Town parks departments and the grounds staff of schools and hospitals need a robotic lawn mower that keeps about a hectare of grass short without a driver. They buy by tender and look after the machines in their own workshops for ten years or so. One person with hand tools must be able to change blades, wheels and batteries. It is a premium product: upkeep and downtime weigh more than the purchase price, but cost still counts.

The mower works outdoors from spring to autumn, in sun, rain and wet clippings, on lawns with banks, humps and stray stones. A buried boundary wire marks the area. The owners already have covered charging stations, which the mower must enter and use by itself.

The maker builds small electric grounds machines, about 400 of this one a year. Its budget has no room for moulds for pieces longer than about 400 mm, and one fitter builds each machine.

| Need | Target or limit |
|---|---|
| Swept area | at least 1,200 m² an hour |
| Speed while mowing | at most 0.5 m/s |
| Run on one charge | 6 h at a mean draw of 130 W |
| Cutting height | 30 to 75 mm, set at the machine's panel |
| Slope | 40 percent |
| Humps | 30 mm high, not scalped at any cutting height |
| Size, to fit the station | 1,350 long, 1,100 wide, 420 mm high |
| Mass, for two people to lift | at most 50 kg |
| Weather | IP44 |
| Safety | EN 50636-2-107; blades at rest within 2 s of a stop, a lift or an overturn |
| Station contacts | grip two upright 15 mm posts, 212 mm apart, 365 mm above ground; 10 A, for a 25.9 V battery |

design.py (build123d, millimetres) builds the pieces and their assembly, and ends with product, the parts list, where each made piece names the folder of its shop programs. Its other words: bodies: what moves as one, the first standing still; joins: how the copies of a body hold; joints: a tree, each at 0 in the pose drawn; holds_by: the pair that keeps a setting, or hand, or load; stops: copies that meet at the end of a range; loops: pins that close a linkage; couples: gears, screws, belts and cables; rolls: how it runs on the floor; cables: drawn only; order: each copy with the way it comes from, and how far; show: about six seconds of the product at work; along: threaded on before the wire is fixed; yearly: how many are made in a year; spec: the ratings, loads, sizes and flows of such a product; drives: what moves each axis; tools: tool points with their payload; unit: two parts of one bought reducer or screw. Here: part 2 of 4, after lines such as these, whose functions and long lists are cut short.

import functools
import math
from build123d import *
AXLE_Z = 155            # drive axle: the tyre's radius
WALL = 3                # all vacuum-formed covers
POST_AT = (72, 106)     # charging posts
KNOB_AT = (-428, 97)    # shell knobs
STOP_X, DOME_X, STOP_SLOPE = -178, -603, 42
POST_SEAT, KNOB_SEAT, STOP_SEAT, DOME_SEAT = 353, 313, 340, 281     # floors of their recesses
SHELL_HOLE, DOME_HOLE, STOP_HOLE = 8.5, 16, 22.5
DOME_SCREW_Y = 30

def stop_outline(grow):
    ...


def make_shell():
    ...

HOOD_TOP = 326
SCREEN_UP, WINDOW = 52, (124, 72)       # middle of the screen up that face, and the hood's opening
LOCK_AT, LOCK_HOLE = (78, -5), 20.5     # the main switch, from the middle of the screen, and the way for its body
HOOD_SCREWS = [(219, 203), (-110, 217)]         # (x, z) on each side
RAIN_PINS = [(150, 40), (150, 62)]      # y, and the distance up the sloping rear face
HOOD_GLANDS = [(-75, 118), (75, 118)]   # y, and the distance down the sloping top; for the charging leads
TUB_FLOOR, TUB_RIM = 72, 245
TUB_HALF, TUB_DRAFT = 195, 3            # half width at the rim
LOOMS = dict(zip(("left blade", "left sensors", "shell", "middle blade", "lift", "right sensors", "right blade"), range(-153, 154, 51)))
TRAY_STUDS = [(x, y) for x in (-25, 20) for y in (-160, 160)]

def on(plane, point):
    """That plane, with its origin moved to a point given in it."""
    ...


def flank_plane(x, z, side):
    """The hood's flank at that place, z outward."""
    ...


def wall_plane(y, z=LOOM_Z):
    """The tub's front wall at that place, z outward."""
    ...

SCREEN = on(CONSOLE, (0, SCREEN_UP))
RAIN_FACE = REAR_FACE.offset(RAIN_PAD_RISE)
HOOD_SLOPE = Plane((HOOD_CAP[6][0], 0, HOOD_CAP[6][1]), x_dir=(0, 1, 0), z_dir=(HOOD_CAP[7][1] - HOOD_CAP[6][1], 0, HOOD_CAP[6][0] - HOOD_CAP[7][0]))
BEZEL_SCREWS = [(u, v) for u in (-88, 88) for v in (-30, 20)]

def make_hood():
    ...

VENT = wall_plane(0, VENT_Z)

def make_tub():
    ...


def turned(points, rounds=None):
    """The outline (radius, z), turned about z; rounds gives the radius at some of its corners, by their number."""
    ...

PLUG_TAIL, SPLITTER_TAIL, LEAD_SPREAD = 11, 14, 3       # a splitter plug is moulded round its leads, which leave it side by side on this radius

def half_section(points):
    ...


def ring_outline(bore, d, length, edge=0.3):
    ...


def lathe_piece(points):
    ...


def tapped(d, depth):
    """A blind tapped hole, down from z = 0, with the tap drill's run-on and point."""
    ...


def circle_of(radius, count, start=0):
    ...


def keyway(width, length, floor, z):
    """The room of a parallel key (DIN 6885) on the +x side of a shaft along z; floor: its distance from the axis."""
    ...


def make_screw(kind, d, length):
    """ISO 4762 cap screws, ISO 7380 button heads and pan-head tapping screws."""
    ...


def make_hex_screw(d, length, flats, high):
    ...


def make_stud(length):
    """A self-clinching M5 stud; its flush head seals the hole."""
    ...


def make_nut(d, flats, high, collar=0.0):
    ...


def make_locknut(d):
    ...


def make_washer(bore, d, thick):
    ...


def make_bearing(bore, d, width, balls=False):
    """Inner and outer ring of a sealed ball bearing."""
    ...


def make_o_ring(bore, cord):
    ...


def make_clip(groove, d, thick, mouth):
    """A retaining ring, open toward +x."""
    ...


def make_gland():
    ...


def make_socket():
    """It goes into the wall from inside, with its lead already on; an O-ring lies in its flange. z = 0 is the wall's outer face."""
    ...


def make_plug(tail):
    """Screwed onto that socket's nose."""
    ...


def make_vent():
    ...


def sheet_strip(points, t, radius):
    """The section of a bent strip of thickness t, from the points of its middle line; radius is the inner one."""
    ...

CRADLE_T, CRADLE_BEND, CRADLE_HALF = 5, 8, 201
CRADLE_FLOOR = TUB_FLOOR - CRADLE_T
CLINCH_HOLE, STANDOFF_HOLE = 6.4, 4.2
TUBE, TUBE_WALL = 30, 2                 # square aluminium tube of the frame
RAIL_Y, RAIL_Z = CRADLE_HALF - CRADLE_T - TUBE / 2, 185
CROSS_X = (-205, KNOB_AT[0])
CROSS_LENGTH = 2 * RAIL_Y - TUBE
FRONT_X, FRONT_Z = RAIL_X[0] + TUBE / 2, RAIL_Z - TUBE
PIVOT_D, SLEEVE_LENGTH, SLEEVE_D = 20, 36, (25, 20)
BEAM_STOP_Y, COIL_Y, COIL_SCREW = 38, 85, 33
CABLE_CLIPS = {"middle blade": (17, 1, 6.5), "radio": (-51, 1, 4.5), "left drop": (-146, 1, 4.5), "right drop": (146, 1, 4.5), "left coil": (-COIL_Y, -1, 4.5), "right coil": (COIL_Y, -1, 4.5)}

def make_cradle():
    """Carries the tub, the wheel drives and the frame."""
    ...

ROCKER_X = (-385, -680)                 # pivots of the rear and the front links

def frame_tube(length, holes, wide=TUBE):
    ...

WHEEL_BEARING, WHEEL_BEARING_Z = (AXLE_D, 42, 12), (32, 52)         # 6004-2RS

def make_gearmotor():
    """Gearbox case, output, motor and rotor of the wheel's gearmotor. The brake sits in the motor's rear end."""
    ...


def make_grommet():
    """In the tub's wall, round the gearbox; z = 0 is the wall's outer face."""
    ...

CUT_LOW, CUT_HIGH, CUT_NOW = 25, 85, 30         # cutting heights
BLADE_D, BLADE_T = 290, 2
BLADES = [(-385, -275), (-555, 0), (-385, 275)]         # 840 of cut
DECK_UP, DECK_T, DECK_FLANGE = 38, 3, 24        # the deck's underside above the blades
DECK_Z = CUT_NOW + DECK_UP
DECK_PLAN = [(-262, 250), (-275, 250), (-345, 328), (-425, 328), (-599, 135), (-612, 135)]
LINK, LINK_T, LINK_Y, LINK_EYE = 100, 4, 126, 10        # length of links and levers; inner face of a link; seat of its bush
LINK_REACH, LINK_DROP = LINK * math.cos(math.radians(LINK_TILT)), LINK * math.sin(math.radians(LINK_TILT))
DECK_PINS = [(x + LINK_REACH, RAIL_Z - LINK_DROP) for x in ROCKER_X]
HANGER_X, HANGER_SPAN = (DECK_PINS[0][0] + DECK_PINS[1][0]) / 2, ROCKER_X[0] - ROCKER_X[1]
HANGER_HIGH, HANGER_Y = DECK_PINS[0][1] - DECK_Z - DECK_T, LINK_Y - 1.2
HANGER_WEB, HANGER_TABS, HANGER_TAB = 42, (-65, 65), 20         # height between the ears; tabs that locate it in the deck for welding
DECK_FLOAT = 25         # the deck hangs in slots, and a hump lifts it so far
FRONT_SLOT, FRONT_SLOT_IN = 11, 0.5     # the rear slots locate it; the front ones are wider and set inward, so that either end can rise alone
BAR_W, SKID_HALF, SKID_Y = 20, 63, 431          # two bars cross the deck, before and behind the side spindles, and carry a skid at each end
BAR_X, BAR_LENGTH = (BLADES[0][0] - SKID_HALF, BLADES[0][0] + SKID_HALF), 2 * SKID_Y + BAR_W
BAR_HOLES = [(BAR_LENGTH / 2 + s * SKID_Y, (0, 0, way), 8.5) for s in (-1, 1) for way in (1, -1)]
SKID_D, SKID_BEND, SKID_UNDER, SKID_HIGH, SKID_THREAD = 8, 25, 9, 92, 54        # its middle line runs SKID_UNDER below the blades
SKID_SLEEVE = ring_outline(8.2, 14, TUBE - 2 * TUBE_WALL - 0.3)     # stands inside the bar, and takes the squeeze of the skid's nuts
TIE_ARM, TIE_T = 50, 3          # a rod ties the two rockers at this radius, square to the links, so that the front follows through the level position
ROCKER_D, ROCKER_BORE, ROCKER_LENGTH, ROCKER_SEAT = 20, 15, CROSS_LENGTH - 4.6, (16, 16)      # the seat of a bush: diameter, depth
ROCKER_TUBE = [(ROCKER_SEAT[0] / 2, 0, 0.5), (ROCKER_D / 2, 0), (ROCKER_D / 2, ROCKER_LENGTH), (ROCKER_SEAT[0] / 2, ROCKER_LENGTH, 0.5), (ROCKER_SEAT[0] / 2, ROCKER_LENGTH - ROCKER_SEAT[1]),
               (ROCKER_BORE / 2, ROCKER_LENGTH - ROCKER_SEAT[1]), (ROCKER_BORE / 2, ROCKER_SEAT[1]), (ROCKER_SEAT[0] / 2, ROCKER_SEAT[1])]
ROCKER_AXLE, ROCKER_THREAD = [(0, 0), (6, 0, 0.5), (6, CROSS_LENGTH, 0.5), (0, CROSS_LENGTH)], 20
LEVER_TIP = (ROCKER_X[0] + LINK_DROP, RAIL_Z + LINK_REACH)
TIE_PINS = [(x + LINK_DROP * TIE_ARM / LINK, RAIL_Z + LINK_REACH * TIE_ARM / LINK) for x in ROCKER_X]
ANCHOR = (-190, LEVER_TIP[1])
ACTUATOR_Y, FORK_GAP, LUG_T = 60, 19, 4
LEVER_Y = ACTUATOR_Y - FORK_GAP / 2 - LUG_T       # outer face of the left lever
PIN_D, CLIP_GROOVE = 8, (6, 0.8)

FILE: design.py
LINK_HEAD, CLEVIS_HEAD = 15, 12         # a link pin's head spans the front slot
CUP_SCREWS, CAP_SCREWS, BLADE_SCREWS = circle_of(36, 4, 45), circle_of(38, 4, 45), circle_of(22.5, 4, 45)
NOSE_HOLE = 44.5


def pin_outline(grip, head):
    """A headed pin with a groove for a DIN 6799 clip of size 6."""
    r, (floor, wide) = PIN_D / 2 - 0.025, CLIP_GROOVE
    return [(0, -grip - 3), (r, -grip - 3, 0.5), (r, -grip - wide), (floor / 2, -grip - wide), (floor / 2, -grip), (r, -grip), (r, 0), (head / 2, 0), (head / 2, 2.5, 0.5), (0, 2.5)]


LINK_GRIP, CLEVIS_GRIP = DECK_T + 1.2 + LINK_T + 0.5, FORK_GAP + 2 * LUG_T + 0.8


def make_link_pin():
    return lathe_piece(pin_outline(LINK_GRIP, LINK_HEAD))


def make_clevis_pin():
    return lathe_piece(pin_outline(CLEVIS_GRIP, CLEVIS_HEAD))


def make_deck():
    rear, front, z = DECK_PLAN[0][0], DECK_PLAN[-1][0], DECK_T / 2
    with BuildPart() as deck:
        extrude(Plane.XZ * sheet_strip([(front + z, DECK_FLANGE), (front + z, z), (rear - z, z), (rear - z, DECK_FLANGE)], DECK_T, 4), 340, both=True)
        with BuildSketch() as plan:
            Polygon(*DECK_PLAN, *[(x, -y) for x, y in DECK_PLAN[::-1]], align=None)
            fillet([v for v in plan.vertices() if abs(v.Y) > 300], 30)
            with Locations(BLADES):
                Circle(NOSE_HOLE / 2, mode=Mode.SUBTRACT)
                with Locations(CUP_SCREWS):
                    Circle(2.75, mode=Mode.SUBTRACT)
            with Locations([(HANGER_X + x, s * (HANGER_Y - DECK_T / 2)) for x in HANGER_TABS for s in (-1, 1)]):
                Rectangle(HANGER_TAB + 0.3, DECK_T + 0.3, mode=Mode.SUBTRACT)
        extrude(amount=DECK_FLANGE, mode=Mode.INTERSECT)
    return deck.part


def make_hanger():
    """Stands on the deck and over its bars, with a slotted ear for each link; y = 0 is the deck's top."""
    end = HANGER_SPAN / 2
    with BuildPart() as hanger:
        with BuildSketch() as side:
            half = [(end + 13, 0), (end + 13, HANGER_HIGH + 13), (end - 13, HANGER_HIGH + 13), (end - 40, HANGER_WEB)]
            Polygon(*half, *[(-x, z) for x, z in half[::-1]], align=None)
            fillet([v for v in side.vertices() if v.Y > 0], 12)
            with Locations([(x, 0) for x in HANGER_TABS]):
                Rectangle(HANGER_TAB, 2 * DECK_T)
            with Locations([(x - HANGER_X, 0) for x in BAR_X]):
                Rectangle(BAR_W + 0.4, 2 * TUBE + 0.4, mode=Mode.SUBTRACT)
            with Locations((end, HANGER_HIGH - DECK_FLOAT / 2)):
                SlotOverall(DECK_FLOAT + PIN_D, PIN_D + 0.2, rotation=90, mode=Mode.SUBTRACT)
            with Locations((FRONT_SLOT_IN - end, HANGER_HIGH - DECK_FLOAT / 2)):
                RectangleRounded(FRONT_SLOT, DECK_FLOAT + PIN_D, PIN_D / 2, mode=Mode.SUBTRACT)
        extrude(amount=DECK_T)
    return hanger.part


def make_deck_bar():
    return frame_tube(BAR_LENGTH, BAR_HOLES, BAR_W)


def make_skid_sleeve():
    return lathe_piece(SKID_SLEEVE)


def make_skid():
    """A bent rod with both legs threaded; the origin is the middle of its runner."""
    with BuildPart() as skid:
        with BuildLine(Plane.XZ) as path:
            FilletPolyline((-SKID_HALF, SKID_HIGH), (-SKID_HALF, 0), (SKID_HALF, 0), (SKID_HALF, SKID_HIGH), radius=SKID_BEND)
        with BuildSketch(Plane((-SKID_HALF, 0, SKID_HIGH))):
            Circle(SKID_D / 2)
        sweep(path=path.line)
        chamfer(skid.edges().group_by(Axis.Z)[-1], 0.6)
    return skid.part


def arm(length, root, tip, root_hole, tip_hole, t):
    """A flat arm along x between two eyes."""
    lean = math.asin((root - tip) / length)
    with BuildPart() as piece:
        with BuildSketch():
            Circle(root)
            with Locations((length, 0)):
                Circle(tip)
            edge = [(x + r * math.sin(lean), r * math.cos(lean)) for x, r in ((length, tip), (0, root))]
            Polygon(*edge, *[(x, -y) for x, y in edge[::-1]], align=None)
            Circle(root_hole / 2, mode=Mode.SUBTRACT)
            with Locations((length, 0)):
                Circle(tip_hole / 2, mode=Mode.SUBTRACT)
        extrude(amount=t)
    return piece.part


def make_link():
    return arm(LINK, 17, 11, ROCKER_D + 0.2, LINK_EYE, LINK_T)


def make_lever():
    with BuildPart() as lever:
        add(arm(LINK, 17, 10, ROCKER_D + 0.2, PIN_D + 0.2, LINK_T))
        with Locations((TIE_ARM, 0)):
            Cylinder(LINK_EYE / 2, 3 * LINK_T, mode=Mode.SUBTRACT)
    return lever.part


def make_crank():
    return arm(TIE_ARM, 17, 11, ROCKER_D + 0.2, LINK_EYE, LINK_T)


def make_tie_rod():
    with BuildPart() as rod:
        with BuildSketch():
            SlotCenterToCenter(HANGER_SPAN, 20)
            with GridLocations(HANGER_SPAN, 0, 2, 1):
                Circle(PIN_D / 2 + 0.1, mode=Mode.SUBTRACT)
        extrude(amount=TIE_T)
    return rod.part


def make_rocker_tube():
    return lathe_piece(ROCKER_TUBE)


def make_rocker_axle():
    with BuildPart() as axle:
        revolve(half_section(ROCKER_AXLE), Axis.Z)
        with Locations(Pos(0, 0, CROSS_LENGTH), Rot(180, 0, 0)):
            add(tapped(8, ROCKER_THREAD), mode=Mode.SUBTRACT)
    return axle.part


def make_lug():
    """Stands on the rear cross tube and holds the actuator; its eye is the origin."""
    foot, x = RAIL_Z + TUBE / 2 - ANCHOR[1], CROSS_X[0] - ANCHOR[0]
    with BuildPart() as lug:
        with BuildSketch() as side:
            Polygon((x - 13, foot), (x + 13, foot), (10, -30), (10, 10), (-10, 10), (-10, -22), align=None)
            fillet(side.vertices().group_by(Axis.Y)[-1], 9)
            Circle(PIN_D / 2 + 0.1, mode=Mode.SUBTRACT)
        extrude(amount=LUG_T)
    return lug.part


def make_actuator():
    """Case and rod of the lift actuator; its rear eye is the origin, and the rod points to -x."""
    reach, wide = ANCHOR[0] - LEVER_TIP[0], FORK_GAP - 0.6
    down, up = CUT_NOW - CUT_LOW, CUT_HIGH - CUT_NOW
    with BuildPart() as case:
        with BuildSketch(Plane.YZ.offset(-14)):
            with Locations((19, 0)):
                SlotOverall(76, 38)
        extrude(amount=-30)
        with BuildSketch(Plane.YZ.offset(-44)):
            RectangleRounded(30, 30, 8)
        extrude(amount=-104)
        with BuildSketch(Plane.YZ.offset(-44)):
            with Locations((38, 0)):
                Circle(18)
        extrude(amount=-68)
        with BuildSketch(Plane.XZ):
            with Locations((-10, 0)):
                SlotOverall(38, 18)
        extrude(amount=wide / 2, both=True)
        Cylinder(LINK_EYE / 2, 40, rotation=(90, 0, 0), mode=Mode.SUBTRACT)
        with Locations(Plane((0, 0, 0), z_dir=(-1, 0, 0))):
            add(turned([(0, 60 - down), (12, 60 - down), (12, 70 + up), (10.05, 70 + up), (10.05, 150), (0, 150)]), mode=Mode.SUBTRACT)
    with BuildPart() as rod:
        with Locations(Plane((0, 0, 0), z_dir=(-1, 0, 0))):
            add(turned([(0, 60), (11.9, 60), (11.9, 70), (10, 70), (10, reach - 14), (wide / 2, reach - 13), (wide / 2, reach + 9), (0, reach + 9)]))
        with Locations((-reach, 0, 0)):
            Cylinder(LINK_EYE / 2, 40, rotation=(90, 0, 0), mode=Mode.SUBTRACT)
    return case.part, rod.part


# ---------------------------------------------------------------- blade spindle (z = 0 is the blade's underside)
SPINDLE_BEARING, SPINDLE_BEARING_Z = (12, 32, 10), (31, 96)         # 6201-2RS
CUP_FOOT, CUP_TOP, CAP_TOP = DECK_UP + DECK_T, 101, 113
STATOR_D, STATOR_Z, STATOR_HIGH = 68, 62, 22
CUP = [(15, 22, 0.5), (22, 22, 1), (22, CUP_FOOT), (42, CUP_FOOT, 0.5), (42, CUP_TOP, 0.5), (STATOR_D / 2 + 0.02, CUP_TOP, 1), (STATOR_D / 2 + 0.02, STATOR_Z), (32, STATOR_Z), (32, 48),
       (15.99, 48, 1), (15.99, SPINDLE_BEARING_Z[0]), (13, SPINDLE_BEARING_Z[0]), (13, 29), (15, 29)]
CAP_RING, CAP_GROOVE = (65.5, 1.5), (65.7, 97.6, 99.6)      # an O-ring, squeezed by 22%; its groove's diameter and two sides
CAP = [(0, 108.5), (13, 108.5), (13, 107), (16.01, 107), (16.01, SPINDLE_BEARING_Z[1], 0.5), (STATOR_D / 2, SPINDLE_BEARING_Z[1], 0.5),
       (STATOR_D / 2, CAP_GROOVE[1]), (CAP_GROOVE[0] / 2, CAP_GROOVE[1]), (CAP_GROOVE[0] / 2, CAP_GROOVE[2]), (STATOR_D / 2, CAP_GROOVE[2]),
       (STATOR_D / 2, CUP_TOP), (42, CUP_TOP, 0.5), (42, CAP_TOP, 1), (0, CAP_TOP)]
CAP_GLAND = 25
CUP_THREAD, CAP_THREAD, SHAFT_THREAD = 12, 10, 12
SHAFT_SEAT = SPINDLE_BEARING[0] + 0.01      # k5
SHAFT = [(0, 1), (SHAFT_SEAT / 2, 1, 0.5), (SHAFT_SEAT / 2, 41), (9, 41), (9, STATOR_Z), (7.99, STATOR_Z), (7.99, SPINDLE_BEARING_Z[1], 0.3),
         (SHAFT_SEAT / 2, SPINDLE_BEARING_Z[1]), (SHAFT_SEAT / 2, 105.5, 0.5), (0, 105.5)]
SHAFT_KEY = (4, 12, 3.5, 14)
BLADE_HUB = [(6.02, 0, 0.3), (9.95, 0, 0.3), (9.95, BLADE_T), (29, BLADE_T, 0.5), (29, 10, 0.5), (14, 10), (14, 21, 0.5), (9, 21), (9, SPINDLE_BEARING_Z[0], 0.3), (6.02, SPINDLE_BEARING_Z[0], 0.3)]
BLADE_HUB_KEYWAY = 7.8
BLADE_EDGE = [(BLADE_D / 2 - 0.3, 9), (80, 21)]         # one cutting edge, from its tip to the relief
BEVEL, BEVEL_LAND = 25, 0.3
SHIELD, SHIELD_T, SHIELD_DROP = [(159, -50), (157, -16), (52, 0)], 3, DECK_UP + 4       # it surrounds the blade, 10 clear of the tips, and ends 4 below it
SHIELD_HOLE = 8.5       # for a steel bush, through which the cup's screw clamps


def make_motor_cup():
    with BuildPart() as cup:
        revolve(half_section(CUP), Axis.Z)
        with Locations([Pos(x, y, CUP_FOOT) * Rot(180, 0, 0) for x, y in CUP_SCREWS]):
            add(tapped(5, CUP_THREAD), mode=Mode.SUBTRACT)
        with Locations([(x, y, CUP_TOP) for x, y in CAP_SCREWS]):
            add(tapped(4, CAP_THREAD), mode=Mode.SUBTRACT)
    return cup.part


def make_motor_cap():
    with BuildPart() as cap:
        revolve(half_section(CAP), Axis.Z)
        with Locations([(x, y, CAP_TOP) for x, y in CAP_SCREWS]):
            Cylinder(2.25, 2 * (CAP_TOP - CUP_TOP), mode=Mode.SUBTRACT)
        with Locations((CAP_GLAND, 0, CAP_TOP)):
            Cylinder(6, 40, mode=Mode.SUBTRACT)         # M12 x 1.5 for the gland
    return cap.part


def make_blade_shaft():
    with BuildPart() as shaft:
        revolve(half_section(SHAFT), Axis.Z)
        add(keyway(*SHAFT_KEY), mode=Mode.SUBTRACT)
        with Locations(Pos(0, 0, SHAFT[0][1]) * Rot(180, 0, 0)):
            add(tapped(5, SHAFT_THREAD), mode=Mode.SUBTRACT)
    return shaft.part


def make_blade_hub():
    with BuildPart() as hub:
        revolve(half_section(BLADE_HUB), Axis.Z)
        Box(BLADE_HUB_KEYWAY, SHAFT_KEY[0], 100, align=(Align.MIN, Align.CENTER, Align.CENTER), mode=Mode.SUBTRACT)
        with Locations(BLADE_SCREWS):
            Cylinder(2.5, 30, mode=Mode.SUBTRACT)
    return hub.part


def blade_outline():
    """A four-point star, with a grinding relief at the inner end of each edge."""
    (tip_x, tip_y), (root_x, root_y) = BLADE_EDGE
    waist = tip_y + (root_y - tip_y) * (tip_x - 32) / (tip_x - root_x)
    with BuildSketch() as star:
        with PolarLocations(0, 4):
            Polygon((0, 0), (32, -waist), (tip_x, -tip_y), (tip_x, tip_y), (32, waist), align=None)
        with PolarLocations(0, 1, 45):
            RectangleRounded(100, 100, 10, rotation=0)
        with PolarLocations(0, 4):
            with Locations((root_x, root_y), (root_x, -root_y)):
                Circle(5, mode=Mode.SUBTRACT)
        Circle(10.05, mode=Mode.SUBTRACT)
        with Locations(BLADE_SCREWS):
            Circle(2.75, mode=Mode.SUBTRACT)
    return star.sketch


def blade_edges():
    """The eight cutting edges, each with the metal on its left, drawn on past the tip."""
    tip, root = map(Vector, BLADE_EDGE)
    tip += (tip - root).normalized() * 4
    pair = [(tip, root), (Vector(root.X, -root.Y), Vector(tip.X, -tip.Y))]
    return [[p.rotate(Axis.Z, 90 * k) for p in edge] for k in range(4) for edge in pair]


def make_blade():
    """Both edges of each point are bevelled, so that it cuts either way round."""
    run = BLADE_T / math.tan(math.radians(BEVEL))
    with BuildPart() as blade:
        extrude(blade_outline(), BLADE_T)
        for a, b in blade_edges():
            with BuildSketch(Plane(a, x_dir=Vector(0, 0, 1).cross(b - a), z_dir=b - a)):
                Polygon((0, BEVEL_LAND), (run, BEVEL_LAND + BLADE_T), (-1, BEVEL_LAND + BLADE_T), (-1, BEVEL_LAND), align=None)
            extrude(amount=(b - a).length, mode=Mode.SUBTRACT)
    return blade.part


def shield_body(inset):
    """z = 0 is its top, which lies under the deck."""
    with BuildPart() as body:
        with BuildSketch(Plane.XZ) as side:
            Polygon(*SHIELD, *[(-r, z) for r, z in SHIELD[::-1]], align=None)
            fillet(side.vertices().sort_by_distance(SHIELD[1])[0], 7)
            if inset:
                offset(amount=-inset, kind=Kind.INTERSECTION)
            split(bisect_by=Plane.YZ)
        revolve(axis=Axis.Z)
    return body.part


def make_shield():
    with BuildPart() as shield:
        add(shield_body(0))
        add(shield_body(SHIELD_T), mode=Mode.SUBTRACT)
        split(bisect_by=Plane.XY.offset(-SHIELD_DROP))
        Cylinder(NOSE_HOLE / 2, 10, mode=Mode.SUBTRACT)
        with Locations(CUP_SCREWS):
            Cylinder(SHIELD_HOLE / 2, 10, mode=Mode.SUBTRACT)
    return shield.part


def make_blade_motor():
    """Stator, with its end windings, and rotor of the frameless motor."""
    r, h = STATOR_D / 2, STATOR_HIGH
    return (lathe_piece([(19, 0), (21, 0), (21, -7, 1.5), (31, -7, 1.5), (31, 0), (r, 0, 0.5), (r, h), (31, h), (31, h + 7, 1.5), (21, h + 7, 1.5), (21, h), (19, h)]),
            lathe_piece([(8.01, 0, 0.5), (18.4, 0), (18.4, h), (8.01, h)]))


# ---------------------------------------------------------------- front beam and casters
BEAM_W, BEAM_H, BEAM_ROCK = 45, 30, 4
BEAM_X = FRONT_X - SLEEVE_LENGTH / 2 - 1 - BEAM_W / 2
CASTER_Y, TRAIL, CASTER_R, CASTER_W = 230, 30, 60, 44
BEAM_LENGTH = 2 * CASTER_Y + 44
BEAM_SLOTS, BEAM_SLOT = (-134, 134), (100, 29)
BUFFER_Y, BUFFER_THREAD = 65, 22        # the shell's nose meets two buffers after 10 mm, before the arches meet the tyres
BEAM_PIVOT, BEAM_STOP_HOLE = 22, (23.32, 14)       # the head of an M12 screw stands in that pocket, and ends the rocking
CASTER_BEARING, CASTER_SEAT, STEM_HOLE = (15, 32, 9), 27, 26        # 6002-2RS
CASTER_BORE = CASTER_BEARING[1] - 0.02
SWIVEL_SCREWS, SWIVEL_THREAD = circle_of(21.5, 2, 45), 12       # their washers reach under the lower bearing's outer ring, and carry a caster that hangs
FORK_T, FORK_TOP, FORK_IN = 4, 128, CASTER_W + 18
WHEEL_SEAT = (21.96, 7)                 # bored for a 608 bearing
PIVOT_R, PIVOT_HEAD = PIVOT_D / 2 - 0.01, BEAM_W + 2.5
PIVOT_GROOVE = (19, -SLEEVE_LENGTH - 1.3, -SLEEVE_LENGTH)       # DIN 471: diameter, and its two sides
PIVOT_PIN = [(0, -SLEEVE_LENGTH - 4), (PIVOT_R, -SLEEVE_LENGTH - 4, 1), (PIVOT_R, PIVOT_GROOVE[1]), (PIVOT_GROOVE[0] / 2, PIVOT_GROOVE[1]), (PIVOT_GROOVE[0] / 2, PIVOT_GROOVE[2]),
             (PIVOT_R, PIVOT_GROOVE[2]), (PIVOT_R, PIVOT_HEAD), (13, PIVOT_HEAD), (13, PIVOT_HEAD + 4, 1), (0, PIVOT_HEAD + 4)]
STEM_SHOULDER = FRONT_Z - BEAM_H / 2 - FORK_TOP         # z = 0 is the top of the fork
# Each stem slides in its bearings. Off the ground it drops, and the head of its screw leaves the sensor above it.
CASTER_DROP, STEM_D, STEM_THREAD = 10, 14.95, 19
STEM_TOP = STEM_SHOULDER + CASTER_SEAT + CASTER_DROP
STEM = [(0, -FORK_T), (6.9, -FORK_T, 0.5), (6.9, 0), (12, 0), (12, 3, 0.5), (10, 3), (10, STEM_SHOULDER), (STEM_D / 2, STEM_SHOULDER), (STEM_D / 2, STEM_TOP, 0.5), (0, STEM_TOP)]
HEAVY_WASHER, STEM_HEAD = (8.4, 21, 4), 5.3     # DIN 7349; head of an ISO 4017 M8
DROP_SENSOR, DROP_GAP, DROP_NUT = (12, 35), 1.5, 4
BRACKET_T, BRACKET_W, BRACKET_HIGH, BRACKET_X, BRACKET_SCREWS = 2, 36, 28, (-13, 19, 46), [(38, -11), (38, 11)]      # x runs from the stem toward the beam's middle
BRACKET_THREAD = 12
STEM_SPACER, CASTER_TUBE, CASTER_COLLAR = ring_outline(15.2, 20, 9), ring_outline(8.2, 12, CASTER_W - 14), ring_outline(8.2, 12, (FORK_IN - CASTER_W) / 2)


def make_beam():
    """Along y about its pivot."""
    with BuildPart() as beam:
        Box(BEAM_W, BEAM_LENGTH, BEAM_H)
        with BuildSketch():
            with Locations([(0, y) for y in BEAM_SLOTS]):
                SlotOverall(*BEAM_SLOT, rotation=90)
        extrude(amount=BEAM_H, both=True, mode=Mode.SUBTRACT)
        seat = CASTER_BORE / 2
        with Locations([(0, s * CASTER_Y, -BEAM_H / 2) for s in (-1, 1)]):
            add(turned([(0, 0), (seat + 0.5, 0), (seat, 0.5), (seat, CASTER_SEAT), (STEM_HOLE / 2, CASTER_SEAT), (STEM_HOLE / 2, BEAM_H), (0, BEAM_H)]), mode=Mode.SUBTRACT)
        Cylinder(BEAM_PIVOT / 2, BEAM_W, rotation=(0, 90, 0), mode=Mode.SUBTRACT)
        with Locations((BEAM_W / 2, BEAM_STOP_Y, 0)):
            Cylinder(BEAM_STOP_HOLE[0] / 2, 2 * BEAM_STOP_HOLE[1], rotation=(0, 90, 0), mode=Mode.SUBTRACT)
        with Locations([Plane((-BEAM_W / 2, s * BUFFER_Y, 0), z_dir=(-1, 0, 0)) for s in (-1, 1)]):
            add(tapped(8, BUFFER_THREAD), mode=Mode.SUBTRACT)
        with Locations([(v, s * (CASTER_Y - u), BEAM_H / 2) for u, v in BRACKET_SCREWS for s in (-1, 1)]):
            add(tapped(5, BRACKET_THREAD), mode=Mode.SUBTRACT)
        with Locations([Pos(x, s * CASTER_Y + y, -BEAM_H / 2) * Rot(180, 0, 0) for x, y in SWIVEL_SCREWS for s in (-1, 1)]):
            add(tapped(5, SWIVEL_THREAD), mode=Mode.SUBTRACT)
    return beam.part


def make_sensor_bracket():
    """Stands on the beam, and holds a sensor over the stem."""
    (tip, step, heel), low, high = BRACKET_X, BRACKET_T / 2, BRACKET_HIGH - BRACKET_T / 2
    with BuildPart() as bracket:
        extrude(Plane.XZ * sheet_strip([(heel, low), (step, low), (step, high), (tip, high)], BRACKET_T, 2), BRACKET_W / 2, both=True)
        with Locations(BRACKET_SCREWS):
            Cylinder(2.75, 3 * BRACKET_T, mode=Mode.SUBTRACT)
        with Locations((0, 0, high)):
            Cylinder(DROP_SENSOR[0] / 2 + 0.25, 3 * BRACKET_T, mode=Mode.SUBTRACT)
    return bracket.part


def make_pivot_pin():
    return lathe_piece(PIVOT_PIN)


def make_caster_stem():
    with BuildPart() as stem:
        revolve(half_section(STEM), Axis.Z)
        with Locations((0, 0, STEM_TOP)):
            add(tapped(8, STEM_THREAD), mode=Mode.SUBTRACT)
    return stem.part


def make_stem_spacer():
    return lathe_piece(STEM_SPACER)


def make_caster_tube():
    return lathe_piece(CASTER_TUBE)


def make_caster_collar():
    return lathe_piece(CASTER_COLLAR)


def make_fork():
    """Its top is z = 0; the wheel trails toward +x."""
    y, z, axle = (FORK_IN + FORK_T) / 2, -FORK_T / 2, CASTER_R - FORK_TOP
    with BuildPart() as fork:
        extrude(Plane.YZ * sheet_strip([(-y, axle - 20), (-y, z), (y, z), (y, axle - 20)], FORK_T, 4), 60, both=True)
        with BuildSketch(Plane.XZ) as side:
            Polygon((-20, 1), (-20, -18), (TRAIL - 8, axle - 11), (TRAIL + 15, axle - 11), (20, -18), (20, 1), align=None)
            fillet([v for v in side.vertices() if v.Y < 0], 10)
            with Locations((TRAIL, axle)):
                Circle(4.1, mode=Mode.SUBTRACT)
        extrude(amount=40, both=True, mode=Mode.INTERSECT)
        Cylinder(7, 10, mode=Mode.SUBTRACT)
    return fork.part


def caster_hollow(stock=0.0):
    """One side's room in the caster wheel: the bearing pocket, with that much left in it for boring, and six cells between hub and tread."""
    h, seat, deep = CASTER_W / 2, WHEEL_SEAT[0] / 2, WHEEL_SEAT[1]
    with BuildPart() as room:
        add(turned([(14, 1.5), (CASTER_R - 3.5, 1.5), (CASTER_R - 3.2, h - 8), (CASTER_R - 3.1, h + 1), (13.6, h + 1)], {0: 1, 1: 1}))
        with BuildPart(mode=Mode.PRIVATE) as rib:
            with BuildSketch(Plane.YZ.offset(10)):
                Polygon((-1.1, 0), (1.1, 0), (0.8, h - 6), (-0.8, h - 6), align=None)
            extrude(amount=CASTER_R, dir=(1, 0, 0))
        with PolarLocations(0, 6):
            add(rib.part, mode=Mode.SUBTRACT)
        add(turned([(0, 0), (9.8, 0), (10, h - deep), (seat - stock, h - deep), (seat - stock, h - 0.5 - stock), (seat + 0.5, h), (seat + 0.5, h + 1), (0, h + 1)]))
    return room.part


def caster_blank():
    h = CASTER_W / 2
    return turned([(0, -h), (CASTER_R - 1.2, -h), (CASTER_R + 0.3, 0), (CASTER_R - 1.2, h), (0, h)], {1: 1, 2: 130, 3: 1})


def make_caster_wheel():
    with BuildPart() as wheel:
        add(caster_blank())
        add([caster_hollow(), caster_hollow().mirror(Plane.XY)], mode=Mode.SUBTRACT)
    return wheel.part


# ---------------------------------------------------------------- shell mounts and fittings
MOUNT_D, MOUNT_H = 25, 20               # rubber mounts, M8 stud below and M8 thread above
# Two bridges span the front mounts, so that neither can swing: the lower carries the sensors, the upper their magnets
BRIDGE_T, SENSOR_Y, SENSOR_DROP = 2, 130, 17
BRIDGE_PLAN = [(-24, 142), (12.5, 142), (12.5, 80), (-6, 80)]       # one half; the lift's lever swings into its waist
COLUMN_H = KNOB_SEAT - WALL - 2 * BRIDGE_T - MOUNT_H - RAIL_Z - TUBE / 2
COLUMN, COLUMN_THREAD = [(0, 0), (10, 0, 0.5), (10, COLUMN_H, 0.5), (0, COLUMN_H)], 20
KNOB = [(0, -14), (4, -14, 0.8), (4, -4), (3, -3), (3, 0), (18, 0, 0.5), (18, 7), (15, 11), (9, 13), (0, 13)]
POST = [(0, -15), (4, -15, 0.8), (4, -4), (3, -3), (3, 0), (17, 0), (17, 1.5), (15.5, 2.5), (7.5, 2.5), (7.5, 26, 1), (0, 26)]
POST_SOCKET = (5, 5, 6)                 # across flats, depth, and depth of its drill
RAIN_COLLAR, RAIN_TIP = (5.3, 13, 8), (2.5, 46)       # the black collar under each pin; diameter and floor of the hole in its tip
RAIN_PIN = [(0, -21), (2.5, -21, 0.6), (2.5, -2.5), (1.9, -1.9), (1.9, 0), (4.5, 0), (4.5, 5), (5.5, 6), (5.5, 45), (4.6, 47.5), (2.5, 49), (0, 49)]
DOME_R, DOME_H, DOME_WALL, RADIO_SOCKET = 47, 33, 2.4, 14
STOP_BEZEL_T, STOP_TRAVEL = 3, 3


def make_column():
    with BuildPart() as column:
        revolve(half_section(COLUMN), Axis.Z)
        with Locations(Pos(0, 0, COLUMN_H), Rot(180, 0, 0)):
            add(tapped(8, COLUMN_THREAD), mode=Mode.SUBTRACT)
    return column.part


def make_sensor_bridge():
    with BuildPart() as bridge:
        with BuildSketch() as plan:
            Polygon(*BRIDGE_PLAN, *[(x, -y) for x, y in BRIDGE_PLAN[::-1]], align=None)
            fillet(plan.vertices(), 5)
            with Locations([(0, s * y) for y in (KNOB_AT[1], SENSOR_Y) for s in (-1, 1)]):
                Circle(4.25, mode=Mode.SUBTRACT)
        extrude(amount=BRIDGE_T)
    return bridge.part


def make_knob():
    return lathe_piece(KNOB)


def make_charging_post():
    (flats, deep, drilled), top = POST_SOCKET, POST[-1][1]
    with BuildPart() as post:
        revolve(half_section(POST), Axis.Z)
        add(turned([(0, top), (0, top - drilled - 0.3 * flats), (flats / 2 - 0.05, top - drilled), (flats / 2 - 0.05, top)]), mode=Mode.SUBTRACT)
        with BuildSketch(Plane.XY.offset(top)):
            RegularPolygon(flats / 2 + 0.03, 6, major_radius=False)
        extrude(amount=-deep, mode=Mode.SUBTRACT)
    return post.part


def make_rain_pin():
    (d, floor), top = RAIN_TIP, RAIN_PIN[-1][1]
    with BuildPart() as pin:
        revolve(half_section(RAIN_PIN), Axis.Z)
        add(turned([(0, top), (0, floor - 0.3 * d), (d / 2, floor), (d / 2, top)]), mode=Mode.SUBTRACT)
    return pin.part


def make_mount():
    return lathe_piece([(0, -20), (4, -20, 0.6), (4, 0), (MOUNT_D / 2, 0), (MOUNT_D / 2, MOUNT_H), (4, MOUNT_H), (4, MOUNT_H - 9), (0, MOUNT_H - 9)])


def make_sensor(d, length):
    return lathe_piece([(0, 0), (d / 2, 0, 0.5), (d / 2, length, 0.5), (0, length)])


def make_buffer():
    return lathe_piece([(0, -20), (4, -20, 0.6), (4, 0), (MOUNT_D / 2, 0), (MOUNT_D / 2, MOUNT_H, 2), (0, MOUNT_H)])


def make_cable_lug(d, reach, wide, barrel):
    """A ring lug for a stud of that size; its barrel lies toward -x, and hangs down."""
    with BuildPart() as lug:
        with BuildSketch():
            Circle(d)
            Rectangle(reach, wide, align=(Align.MAX, Align.CENTER))
            Circle(d / 2 + 0.2, mode=Mode.SUBTRACT)
        extrude(amount=1)
        with Locations((-reach, 0, 1)):
            Box(2 * barrel, wide, barrel, align=(Align.MIN, Align.CENTER, Align.MAX))
    return lug.part


def make_radio():
    """Potted; its M12 socket passes down through the shell."""
    with BuildPart() as radio:
        Box(42, 42, 12, align=(Align.CENTER, Align.CENTER, Align.MIN))
        Cylinder(6, RADIO_SOCKET, align=(Align.CENTER, Align.CENTER, Align.MAX))
    return radio.part


def make_stop_bezel():
    with BuildPart() as bezel:
        extrude(Pos(-STOP_X, 0) * stop_outline(0), STOP_BEZEL_T, dir=(0, 0, 1))
        Cylinder(STOP_HOLE / 2, 10, mode=Mode.SUBTRACT)
    return bezel.part


def make_stop_switch():
    """Body and red button of the 22 mm stop switch; z = 0 is the bezel's face."""
    body = lathe_piece([(0, -40), (10.5, -40), (10.5, -16), (11, -16), (11, 0), (16, 0), (16, 4, 1), (6.05, 4), (6.05, -6), (8, -6), (8, -14), (0, -14)])
    button = turned([(0, -9), (7.9, -9), (7.9, -6), (6, -6), (6, 4 + STOP_TRAVEL), (21, 4 + STOP_TRAVEL), (21, 13), (0, 14)], {6: 3})
    return body, button


def dome_body(inset):
    """The antenna dome: a low skirt, a ring, and a crown."""
    r, h = DOME_R - inset, DOME_H - inset
    return turned([(0, -inset), (r + 0.05 * inset, -inset), (r - 0.7, h - 15 + 0.4 * inset), (r - 8 + 0.7 * inset, h - 10), (r - 12 + 0.7 * inset, h - 4), (0, h)], {2: 4 - inset, 4: 10 - inset})


def dome_room():
    with BuildPart() as room:
        add(dome_body(DOME_WALL))
        with Locations((0, -DOME_SCREW_Y), (0, DOME_SCREW_Y)):
            add(turned([(0, 0), (3, 0), (3.4, DOME_H), (0, DOME_H)]), mode=Mode.SUBTRACT)
            add(turned([(0, -1), (1.52, -1), (1.2, DOME_H - 6.5), (0, DOME_H - 6.5)]))
    return room.part


def make_dome():
    with BuildPart() as dome:
        add(dome_body(0))
        add(dome_room(), mode=Mode.SUBTRACT)
    return dome.part


# ---------------------------------------------------------------- screen (x across, y up the slope, z out of the hood's face)
BEZEL_W, BEZEL_V, BEZEL_H, SMALL_WALL = 212, (-45, 41), 10, 2.4
HINGE = (36, 5)                         # the lid's axis (y, z)
SCREEN_VIEW, SCREEN_GLASS = (96, 55), (106, 67, 5)
HINGE_PIN, PIN_SPRING = (3, 12), 0.08   # coiled spring pins, this much larger than their holes: the lid stays where it is put
HINGE_CELL, BEZEL_RIB = (12, 9), 1.8    # the pins are hollow, so each ends in a corner that a rib walls off down to the gasket
SCREEN_TAPE_T = 1                       # a frame of double-sided acrylic foam tape holds and seals the glass, and gives as the bezel warms
GASKET_T, GASKET_GAP = 1.5, 1           # foam under the bezel's rim, and the room that the bezel's bosses leave it

LOCK_D, LOCK_SEAT, LOCK_WELL, LOCK_TURN = 19, 7, 24, 90     # the main switch lies sunk in a well, so that the lid shuts over it
LOCK_THREAD, LOCK_BACK = 14, 35
GLASS_FACE = BEZEL_H - SMALL_WALL - SCREEN_TAPE_T
BEZEL_PANE = (88, -34, 24, 14, 0.5)     # small sunk pane at the lower right: middle, size, depth


def tray_solid(half, v0, v1, z0, z1, corner):
    """A rounded block that narrows upward by its draft."""
    with BuildPart(mode=Mode.PRIVATE) as solid:
        for z in (z0, z1):
            lean = z * math.tan(math.radians(1.5))
            with BuildSketch(Plane.XY.offset(z)):
                with Locations((0, (v0 + v1) / 2)):
                    RectangleRounded(2 * (half - lean), v1 - v0 - 2 * lean, corner - lean)
        loft()
    return solid.part


def bezel_body():
    with BuildPart() as body:
        add(tray_solid(BEZEL_W / 2, *BEZEL_V, 0, BEZEL_H, 4))
        with BuildSketch(Plane.YZ) as side:
            Polygon((BEZEL_V[0] - 1, 0), (BEZEL_V[1] + 0.1, 0), (BEZEL_V[1] - 0.1, BEZEL_H + 0.05), (BEZEL_V[0] - 1, BEZEL_H + 0.05), align=None)
            fillet(side.vertices().group_by(Axis.Y)[-1].sort_by(Axis.X)[-1], 5)
        extrude(amount=BEZEL_W, both=True, mode=Mode.INTERSECT)
        with Locations(LOCK_AT):
            add(turned([(0, LOCK_SEAT), (LOCK_WELL / 2, LOCK_SEAT), (LOCK_WELL / 2 + 0.1, BEZEL_H + 1), (0, BEZEL_H + 1)]), mode=Mode.SUBTRACT)
        with BuildSketch(Plane.XY.offset(BEZEL_H)):
            with Locations(BEZEL_PANE[:2]):
                RectangleRounded(*BEZEL_PANE[2:4], 1)
        extrude(amount=-BEZEL_PANE[4], mode=Mode.SUBTRACT)
    return body.part


def bezel_window():
    return tray_solid(SCREEN_VIEW[0] / 2, -SCREEN_VIEW[1] / 2, SCREEN_VIEW[1] / 2, BEZEL_H - SMALL_WALL - 1, BEZEL_H + 1, 2)


def bezel_room():
    w = SMALL_WALL
    with BuildPart() as room:
        add(tray_solid(BEZEL_W / 2 - w, BEZEL_V[0] + w, BEZEL_V[1] - w - 1, -1, BEZEL_H - w, 2))
        with Locations([(s * (BEZEL_W / 2 - 7.5), HINGE[0] - 0.5, HINGE[1] + 3) for s in (-1, 1)]):
            Box(BEZEL_RIB, 8, 12, mode=Mode.SUBTRACT)
        with BuildSketch(Plane.XY.offset(BEZEL_H - w)):
            with Locations([(s * BEZEL_W / 2, BEZEL_V[1]) for s in (-1, 1)]):
                RectangleRounded(*[2 * (size + BEZEL_RIB) for size in HINGE_CELL], 1 + BEZEL_RIB)
                RectangleRounded(*[2 * size for size in HINGE_CELL], 1, mode=Mode.SUBTRACT)
        extrude(amount=w - BEZEL_H, taper=1, mode=Mode.SUBTRACT)
        Box(2 * BEZEL_W, BEZEL_W, 2 * GASKET_GAP)
        with Locations(BEZEL_SCREWS):
            add(turned([(0, 0), (2.8, 0), (2.95, BEZEL_H), (0, BEZEL_H)]), mode=Mode.SUBTRACT)
            add(turned([(0, -1), (1.2, -1), (1.12, BEZEL_H - w), (0, BEZEL_H - w)]))
        with Locations(LOCK_AT):
            add(turned([(0, LOCK_SEAT - w), (LOCK_WELL / 2 + w, LOCK_SEAT - w), (LOCK_WELL / 2 + w + 0.1, BEZEL_H), (0, BEZEL_H)]), mode=Mode.SUBTRACT)
            Cylinder(LOCK_D / 2 + 0.15, 2 * BEZEL_H)
        add(bezel_window())
    return room.part


def make_screen_bezel():
    with BuildPart() as bezel:
        add(bezel_body())
        add(bezel_room(), mode=Mode.SUBTRACT)
        with Locations([(s * BEZEL_W / 2, *HINGE) for s in (-1, 1)]):
            Cylinder(HINGE_PIN[0] / 2, 20, rotation=(0, 90, 0), mode=Mode.SUBTRACT)
    return bezel.part


def make_screen_gasket():
    with BuildPart() as gasket:
        with BuildSketch():
            with Locations((0, sum(BEZEL_V) / 2)):
                RectangleRounded(BEZEL_W, BEZEL_V[1] - BEZEL_V[0], 4)
            RectangleRounded(*WINDOW, 6, mode=Mode.SUBTRACT)
            with Locations(BEZEL_SCREWS):
                Circle(3.25, mode=Mode.SUBTRACT)
            with Locations(LOCK_AT):
                Circle(LOCK_HOLE / 2, mode=Mode.SUBTRACT)
        extrude(amount=GASKET_T)
    return gasket.part


def make_screen_tape():
    with BuildPart() as tape:
        with BuildSketch():
            RectangleRounded(*SCREEN_GLASS[:2], 1)
            RectangleRounded(*SCREEN_VIEW, 2, mode=Mode.SUBTRACT)
        extrude(amount=SCREEN_TAPE_T)
    return tape.part


def make_main_switch():
    """Body and barrel of the 19 mm key switch; z = 0 is its seat."""
    r = LOCK_D / 2
    body = lathe_piece([(0, -LOCK_BACK), (r - 1, -LOCK_BACK), (r - 1, -LOCK_THREAD), (r, -LOCK_THREAD), (r, 0), (11, 0), (11, 2.5, 1), (6.05, 2.5), (6.05, -16), (7, -16), (7, -19), (0, -19)])
    with BuildPart() as barrel:
        revolve(half_section([(0, -18.95), (6.9, -18.95), (6.9, -16.05), (6, -16.05), (6, 2.5, 0.3), (0, 2.5)]), Axis.Z)
        Box(1.8, 7, 28, mode=Mode.SUBTRACT)
    return body, barrel.part


LID_GAP, LID_OPEN = 0.4, 149            # open, it leans on the shell's rear edge
LID_HALF, LID_TOP = BEZEL_W / 2 + LID_GAP + SMALL_WALL, BEZEL_H + LID_GAP + SMALL_WALL

def lid_blank():
    return tray_solid(LID_HALF, BEZEL_V[0] - LID_GAP - SMALL_WALL, BEZEL_V[1] + 20, 0, LID_TOP, 6)


def lid_body():
    """Shut, its rim lies on the hood. Its cheeks end in round eyes, and its face stops short of the hinge."""
    (v, z), eye = HINGE, HINGE[1] - 0.3
    with BuildPart() as body:
        add(lid_blank())
        fillet(body.edges().group_by(Axis.Z)[-1], 2)
        with BuildSketch(Plane.YZ):
            Polygon((-60, 0), (v - 8, 0), (v, z - eye), (v, z + eye), (v - 5, z + eye + 0.4), (v - 5.2, LID_TOP + 1), (-60, LID_TOP + 1), align=None)
            with Locations(HINGE):
                Circle(eye)
        extrude(amount=BEZEL_W, both=True, mode=Mode.INTERSECT)
    return body.part


def lid_room():
    return tray_solid(LID_HALF - SMALL_WALL, BEZEL_V[0] - LID_GAP, BEZEL_V[1] + 20, -1, BEZEL_H + LID_GAP, 3.6)


def make_screen_lid():
    with BuildPart() as lid:
        add(lid_body())
        add(lid_room(), mode=Mode.SUBTRACT)
        with Locations((0, *HINGE)):
            Cylinder(HINGE_PIN[0] / 2, 2 * BEZEL_W, rotation=(0, 90, 0), mode=Mode.SUBTRACT)
    return lid.part


def make_screen():
    """Glass and controller of the touch screen; z = 0 is its face."""
    with BuildPart() as screen:
        Box(*SCREEN_GLASS, align=(Align.CENTER, Align.CENTER, Align.MAX))
        with Locations((0, 0, -SCREEN_GLASS[2])):
            Box(100, 60, 9, align=(Align.CENTER, Align.CENTER, Align.MAX))
    return screen.part


# ---------------------------------------------------------------- inside the tub
TRAY_T, TRAY_Z, TRAY_HALF = 2, TUB_FLOOR + WALL, 172
TRAY_TOP = TRAY_Z + TRAY_T
PACK, PACK_X = (70, 145, 130), 73       # 7S6P of 18650 cells
TRAY_X, SHELF_Z = (-122, PACK_X + PACK[0] / 2, 218), 207
STRAP_W, STRAP_LEG, PILLAR_Y = 30, 16, 155
PAD, PAD_GAP = (110, 6), 4              # length and thickness of the foam on each pack, and what the strap leaves of it
PILLAR_FLATS, PILLAR_H, PILLAR_THREAD = 10, PACK[2] + PAD_GAP, 13
FENCE, FENCE_LENGTH, FENCE_TAPE = 20, 260, (3, 2)       # an angle before the packs; its foam tape, free and squeezed
FENCE_X, FENCE_STUDS = PACK_X - PACK[0] / 2 - FENCE_TAPE[1], [(12, y) for y in (-100, 100)]
PACK_STUDS = [(PACK_X, y) for y in (-PILLAR_Y, PILLAR_Y)] + [(FENCE_X - x, y) for x, y in FENCE_STUDS]
BOARD_T, STANDOFF = 1.6, 8
DRIVER, DRIVER_HOLES = (78, 64), [(x, y) for x in (-35, 35) for y in (-28, 28)]
DRIVER_AT = [(-81, y) for y in range(-134, 135, 67)]        # left blade, left wheel, middle blade, right wheel, right blade
DRIVER_PLUGS = {"supply": (25, -11.5), "motor": (25, 6)}
MAIN, MAIN_X = (96, 280), 166
MAIN_HOLES = [(x, y) for x in (-43, 43) for y in (-135, 0, 135)]
MAIN_PLUGS = {"left pack": (34, -118), "right pack": (34, -97), "charge": (34, -74), **{f"driver {k}": (-36, -118 + 21 * i) for i, k in enumerate((1, 3, 5, 2, 4))},
              "lift": (-39, 22), "left sensors": (-39, 50), "right sensors": (-39, 82), "shell": (-39, 114), "screen": (39, 22), "main switch": (39, 60), "rain": (39, 118)}
STANDOFFS = [(x + u, y + v, TRAY_Z) for x, y in DRIVER_AT for u, v in DRIVER_HOLES] + [(MAIN_X + u, v, SHELF_Z - TRAY_T) for u, v in MAIN_HOLES]
SEAL_Z, SEAL_H = 234, 10
SEAL_IN, SEAL_OUT, SEAL_BULGE = (-140.1, 231.1, 193.6), (-151.9, 242.5, 204.7), (246, 122)      # front, rear, half width; the bulge under the screen
COIL_BOX, COIL_BOARD, COIL_BOARD_Z, COIL_HOLES = (54, 29, 24), (47, 22), 5, [(-19, 0), (19, 0)]
COIL_PLUG, COIL_DOOR = (0, -4.5), (12, 14)      # the board's socket lies on its side, and faces a door in the box


def make_tray():
    """Floor for the packs and drivers, with a shelf for the main board."""
    z, x = TRAY_Z + TRAY_T / 2, TRAY_X[1] + TRAY_T / 2
    with BuildPart() as tray:
        extrude(Plane.XZ * sheet_strip([(TRAY_X[0], z), (x, z), (x, SHELF_Z - TRAY_T / 2), (TRAY_X[2], SHELF_Z - TRAY_T / 2)], TRAY_T, 2), TRAY_HALF, both=True)
        with Locations(STANDOFFS):
            Cylinder(STANDOFF_HOLE / 2, 8, mode=Mode.SUBTRACT)
        with Locations([(x, y, TRAY_Z) for x, y in TRAY_STUDS + PACK_STUDS]):
            Cylinder(2.5, 8, mode=Mode.SUBTRACT)
    return tray.part


def make_strap():
    """A channel across both packs, open upward."""
    x, z = (STRAP_W - TRAY_T) / 2, TRAY_T / 2
    with BuildPart() as strap:
        extrude(Plane.XZ * sheet_strip([(-x, STRAP_LEG), (-x, z), (x, z), (x, STRAP_LEG)], TRAY_T, 2), PILLAR_Y + 10, both=True)
        with Locations((0, -PILLAR_Y), (0, PILLAR_Y)):
            Cylinder(3, 8, mode=Mode.SUBTRACT)
    return strap.part


def make_pillar():
    with BuildPart() as pillar:
        with BuildSketch():
            RegularPolygon(PILLAR_FLATS / 2, 6, major_radius=False)
        extrude(amount=PILLAR_H)
        with Locations(Pos(0, 0, PILLAR_H), Rot(180, 0, 0)):
            add(tapped(5, PILLAR_THREAD), mode=Mode.SUBTRACT)
    return pillar.part


def make_fence():
    """Its corner lies on the y axis."""
    with BuildPart() as fence:
        with BuildSketch(Plane.XZ):
            Polygon((0, 0), (0, FENCE), (TRAY_T, FENCE), (TRAY_T, TRAY_T), (FENCE, TRAY_T), (FENCE, 0), align=None)
        extrude(amount=FENCE_LENGTH / 2, both=True)
        with Locations(FENCE_STUDS):
            Cylinder(3.25, 8, mode=Mode.SUBTRACT)
    return fence.part


def rounded_box(x, y, z, edge):
    with BuildPart() as box:
        Box(x, y, z, align=(Align.CENTER, Align.CENTER, Align.MIN))
        if edge:
            fillet(box.edges(), edge)
    return box.part


def board(size, holes, d):
    with BuildPart() as bare:
        with BuildSketch():
            RectangleRounded(*size, 2)
            with Locations(holes):
                Circle(d / 2, mode=Mode.SUBTRACT)
        extrude(amount=BOARD_T)
    return bare.part


def make_main_board():
    return board(MAIN, MAIN_HOLES, 3.2)


def make_driver_board():
    return board(DRIVER, DRIVER_HOLES, 3.2)


def make_coil_board():
    return board(COIL_BOARD, COIL_HOLES, 3.2)


def make_hood_seal():
    """A foam frame round the tub's rim, squeezed by a third between tub and hood."""
    with BuildPart() as seal:
        with BuildSketch():
            with Locations(((SEAL_OUT[0] + SEAL_OUT[1]) / 2, 0)):
                RectangleRounded(SEAL_OUT[1] - SEAL_OUT[0], 2 * SEAL_OUT[2], 7)
            with Locations((SEAL_BULGE[0] - 9, 0)):
                RectangleRounded(18, 2 * SEAL_BULGE[1], 8)
            with Locations(((SEAL_IN[0] + SEAL_IN[1]) / 2, 0)):
                RectangleRounded(SEAL_IN[1] - SEAL_IN[0], 2 * SEAL_IN[2], 8, mode=Mode.SUBTRACT)
        extrude(amount=SEAL_H)
    return seal.part


def coil_box_body():
    x, y, z = COIL_BOX
    with BuildPart() as body:
        add(tray_solid(x / 2, -y / 2, y / 2, 0, z, 4))
        fillet(body.edges().group_by(Axis.Z)[-1], 2.5)
        add(tray_solid(COIL_SCREW + 6, -7, 7, 0, 2.4, 5))
    return body.part


def coil_box_room():
    x, y, z = COIL_BOX
    with BuildPart() as room:
        add(tray_solid(x / 2 - 2, 2 - y / 2, y / 2 - 2, -1, z - 2, 2))
        with Locations([(u, v, COIL_BOARD_Z + BOARD_T) for u, v in COIL_HOLES]):
            add(turned([(0, 0), (2.8, 0), (3, z), (0, z)]), mode=Mode.SUBTRACT)
            add(turned([(0, -1), (1.2, -1), (1.08, 15), (0, 15)]))
        with BuildSketch(Plane.XZ.offset(y / 2 - 4)):
            half, high = COIL_DOOR[0] / 2, COIL_DOOR[1]
            Polygon((-half - 0.8, -1), (half + 0.8, -1), (half, high), (-half, high), align=None)
        extrude(amount=6)
        with Locations((-COIL_SCREW, 0), (COIL_SCREW, 0)):
            Cylinder(2, 6)
    return room.part


def make_coil_box():
    with BuildPart() as box:
        add(coil_box_body())
        add(coil_box_room(), mode=Mode.SUBTRACT)
    return box.part


# ---------------------------------------------------------------- where things stand; each pair is left, right
SIDES = (-1, 1)
DRIVES = [Plane((0, s * CRADLE_HALF, AXLE_Z), x_dir=(0, 0, 1), z_dir=(0, s, 0)).location for s in SIDES]
PORTS = [Plane((0, s * (TUB_HALF - (TUB_RIM - AXLE_Z) * math.tan(math.radians(TUB_DRAFT))), AXLE_Z), x_dir=(1, 0, 0), z_dir=(0, s, -math.tan(math.radians(TUB_DRAFT)))).location for s in SIDES]
ROCKERS = [Plane((x, 0, RAIL_Z), x_dir=(LINK_REACH, 0, -LINK_DROP), z_dir=(0, -1, 0)).location for x in ROCKER_X]
LINK_ENDS = [Plane((x, s * LINK_Y, z), x_dir=(0, 0, -1), z_dir=(0, -s, 0)).location for x, z in DECK_PINS for s in SIDES]
LINK_ENDS += [Plane((x, LEVER_Y, z), x_dir=(0, 0, -1), z_dir=(0, -1, 0)).location for x, z in TIE_PINS]        # the tie rod hangs on the same pins
CLEVISES = [Plane((x, LEVER_Y, z), x_dir=(0, 0, -1), z_dir=(0, -1, 0)).location for x, z in (ANCHOR, LEVER_TIP)]
SPINDLES = [Pos(x, y, CUT_NOW) for x, y in BLADES]
HANGERS = [Pos(HANGER_X, y, DECK_Z + DECK_T) * Rot(90, 0, 0) for y in (DECK_T - HANGER_Y, HANGER_Y)]
SKID_LEGS = [Pos(x, s * SKID_Y, DECK_Z + DECK_T) for s in SIDES for x in BAR_X]
SLEEVES = [Plane((FRONT_X - SLEEVE_LENGTH / 2, y, FRONT_Z), x_dir=(0, 1, 0), z_dir=(-1, 0, 0)).location for y in (0, BEAM_STOP_Y)]
FORKS = [Pos(BEAM_X, s * CASTER_Y, FORK_TOP) for s in SIDES]
BRACKETS = [Plane((BEAM_X, s * CASTER_Y, FRONT_Z + BEAM_H / 2), x_dir=(0, -s, 0)).location for s in SIDES]
DROP_FACE = STEM_TOP + HEAVY_WASHER[2] + STEM_HEAD + DROP_GAP       # above the fork
CASTERS = [Plane((BEAM_X + TRAIL, s * CASTER_Y, CASTER_R), x_dir=(1, 0, 0), z_dir=(0, s, 0)).location for s in SIDES]
COLUMNS = [Pos(KNOB_AT[0], s * KNOB_AT[1], RAIL_Z + TUBE / 2 + COLUMN_H) for s in SIDES]       # their tops
SENSORS = [Pos(KNOB_AT[0], s * SENSOR_Y, COLUMNS[0].position.Z) for s in SIDES]
KNOBS = [Pos(KNOB_AT[0], s * KNOB_AT[1], KNOB_SEAT) for s in SIDES]
POSTS = [Pos(POST_AT[0], s * POST_AT[1], HOOD_TOP) for s in SIDES]
COILS = [Plane((FRONT_X, s * COIL_Y, FRONT_Z + TUBE / 2), x_dir=(0, 1, 0)).location for s in SIDES]
FLANKS = [flank_plane(x, z, s).location for x, z in HOOD_SCREWS for s in SIDES]
CLIPS = [Plane((CROSS_X[1], y, RAIL_Z + way * TUBE / 2), x_dir=(-way * math.copysign(1, y), 0, 0), z_dir=(0, 0, way)).location for y, way, _ in CABLE_CLIPS.values()]
RAIN = [on(RAIN_FACE, p).location for p in RAIN_PINS]
LOCK = on(SCREEN, (*LOCK_AT, LOCK_SEAT))
STRAP_Z = TRAY_TOP + PILLAR_H
BOARD_Z, MAIN_Z = TRAY_Z + STANDOFF, SHELF_Z - TRAY_T + STANDOFF
STOP_Z = STOP_SEAT + STOP_BEZEL_T


def up(z, x=0, y=0):
    return Pos(x, y, z)


def down(z, x=0, y=0):
    """At that place, turned over."""
    return Pos(x, y, z) * Rot(180, 0, 0)


def across(x, y, z, way):
    """At that place, with its z along way times y."""
    return Plane((x, y, z), x_dir=(1, 0, 0), z_dir=(0, way, 0)).location


if __name__ == "__main__":
    gearbox, gearbox_output, wheel_motor, wheel_rotor = make_gearmotor()
    actuator, actuator_rod = make_actuator()
    stator, rotor = make_blade_motor()
    stop_switch, stop_button = make_stop_switch()
    main_switch, key_barrel = make_main_switch()
    wheel_inner, wheel_outer = make_bearing(*WHEEL_BEARING)
    spindle_inner, spindle_outer = make_bearing(*SPINDLE_BEARING)
    swivel_inner, swivel_outer = make_bearing(*CASTER_BEARING, balls=True)
    caster_inner, caster_outer = make_bearing(8, 22, 7)
    frame_screw, m5x16, m5x20 = make_screw("cap", 8, 20), make_screw("cap", 5, 16), make_screw("cap", 5, 20)
    m5_nut, m8_nut, m12_nut = make_locknut(5), make_locknut(8), make_locknut(12)
    small_screw, sheet_screw, clip = make_screw("tapping", 2.9, 9.5), make_screw("tapping", 3.5, 9.5), make_clip(6, 12, 0.7, 5.2)
    gland_nut, socket, plug, splitter = make_nut(12, 17, 5), make_socket(), make_plug(PLUG_TAIL), make_plug(SPLITTER_TAIL)
    walls = {name: wall_plane(y).location for name, y in LOOMS.items()}

    def copies(piece, places):
        return [place * piece for place in places]

    def within(frames, *places):
        return [frame * place for frame in frames for place in places]

    assembly = Compound(children=[
        Location() * make_cradle(),  # Cradle-1
        Location() * make_shell(),  # Shell-1
        Location() * make_hood(),  # Hood-1
        Location() * make_tub(),  # Tub-1
        up(SEAL_Z) * make_hood_seal(),  # Hood seal-1
        *copies(make_washer(5.3, 15, 3), within(FLANKS[:2], up(-WALL - 3))),  # Rear spacer
        *copies(make_washer(5.3, 15, 2.5), within(FLANKS[2:], up(-WALL - 2.5))),  # Front spacer
        *copies(make_washer(5.3, 15, 1.2), FLANKS),  # Hood washer
        *copies(make_screw("button", 5, 14), within(FLANKS[:2], up(1.2))),  # Rear hood screw
        *copies(make_hex_screw(5, 12, 8, 3.5), within(FLANKS[2:], up(1.2))),  # Front hood screw
        *copies(make_grommet(), PORTS),  # Grommet
        *copies(socket, [walls[name] for name in ("left blade", "middle blade", "right blade")]),  # Motor socket
        *copies(plug, [walls[name] for name in ("left blade", "middle blade", "right blade")]),  # Motor plug
        *copies(socket, [walls["left sensors"], walls["right sensors"]]),  # Sensor socket
        *copies(splitter, [walls["left sensors"], walls["right sensors"]]),  # Sensor plug
        walls["shell"] * socket,  # Shell socket-1
        walls["shell"] * splitter,  # Shell plug-1
        walls["lift"] * socket,  # Lift socket-1
        walls["lift"] * plug,  # Lift plug-1
        *copies(make_nut(16, 20, 5), walls.values()),  # Socket nut
        VENT.location * make_vent(),  # Vent-1
        VENT.location * down(-WALL) * gland_nut,  # Vent nut-1
        *copies(make_gland(), [on(HOOD_SLOPE, p).location for p in HOOD_GLANDS]),  # Hood gland
        *copies(gland_nut, [on(HOOD_SLOPE, p).location * down(-WALL) for p in HOOD_GLANDS]),  # Hood gland nut

        Location() * make_tray(),  # Tray-1
        *copies(make_washer(3, STANDOFF_HOLE, STANDOFF), [Pos(p) for p in STANDOFFS]),  # Standoff
        *copies(make_stud(12), [Pos(x, y, TRAY_Z) for x, y in PACK_STUDS]),  # Pack stud
        *copies(make_stud(18), [down(TRAY_TOP, x, y) for x, y in TRAY_STUDS]),  # Tray stud
        *copies(make_o_ring(5, 1.8), [Pos(x, y, TRAY_Z - 0.7) for x, y in TRAY_STUDS]),  # Stud seal
        *copies(m5_nut, [down(CRADLE_FLOOR, x, y) for x, y in TRAY_STUDS]),  # Tray nut
        Pos(FENCE_X, 0, TRAY_TOP) * Rot(0, 0, 180) * make_fence(),  # Pack fence-1
        Pos(FENCE_X + FENCE_TAPE[0] / 2, 0, TRAY_TOP + 5) * rounded_box(FENCE_TAPE[0], FENCE_LENGTH, FENCE - 5, 0),  # Fence tape-1
        *copies(m5_nut, [Pos(x, y, TRAY_TOP + TRAY_T) for x, y in PACK_STUDS[2:]]),  # Fence nut
        *copies(make_pillar(), [Pos(x, y, TRAY_TOP) for x, y in PACK_STUDS[:2]]),  # Strap pillar
        *copies(make_washer(12, 24, PILLAR_H), [Pos(x, y, TRAY_TOP) for x, y in PACK_STUDS[:2]]),  # Pillar pad
        *copies(rounded_box(*PACK, 4), [Pos(PACK_X, s * (PACK[1] / 2 + 0.1), TRAY_TOP) for s in SIDES]),  # Battery pack
        Pos(PACK_X, 0, STRAP_Z) * make_strap(),  # Battery strap-1
        *copies(rounded_box(20, *PAD, 0), [Pos(PACK_X, s * PACK[1] / 2, STRAP_Z - PAD[1]) for s in SIDES]),  # Strap pad
        *copies(make_screw("cap", 5, 12), [Pos(x, y, STRAP_Z + TRAY_T) for x, y in PACK_STUDS[:2]]),  # Strap screw
        *copies(make_driver_board(), [Pos(x, y, BOARD_Z) for x, y in DRIVER_AT]),  # Driver board
        Pos(MAIN_X, 0, MAIN_Z) * make_main_board(),  # Main board-1
        *copies(make_screw("button", 3, 6), [Pos(x, y, z + STANDOFF + BOARD_T) for x, y, z in STANDOFFS]),  # Board screw
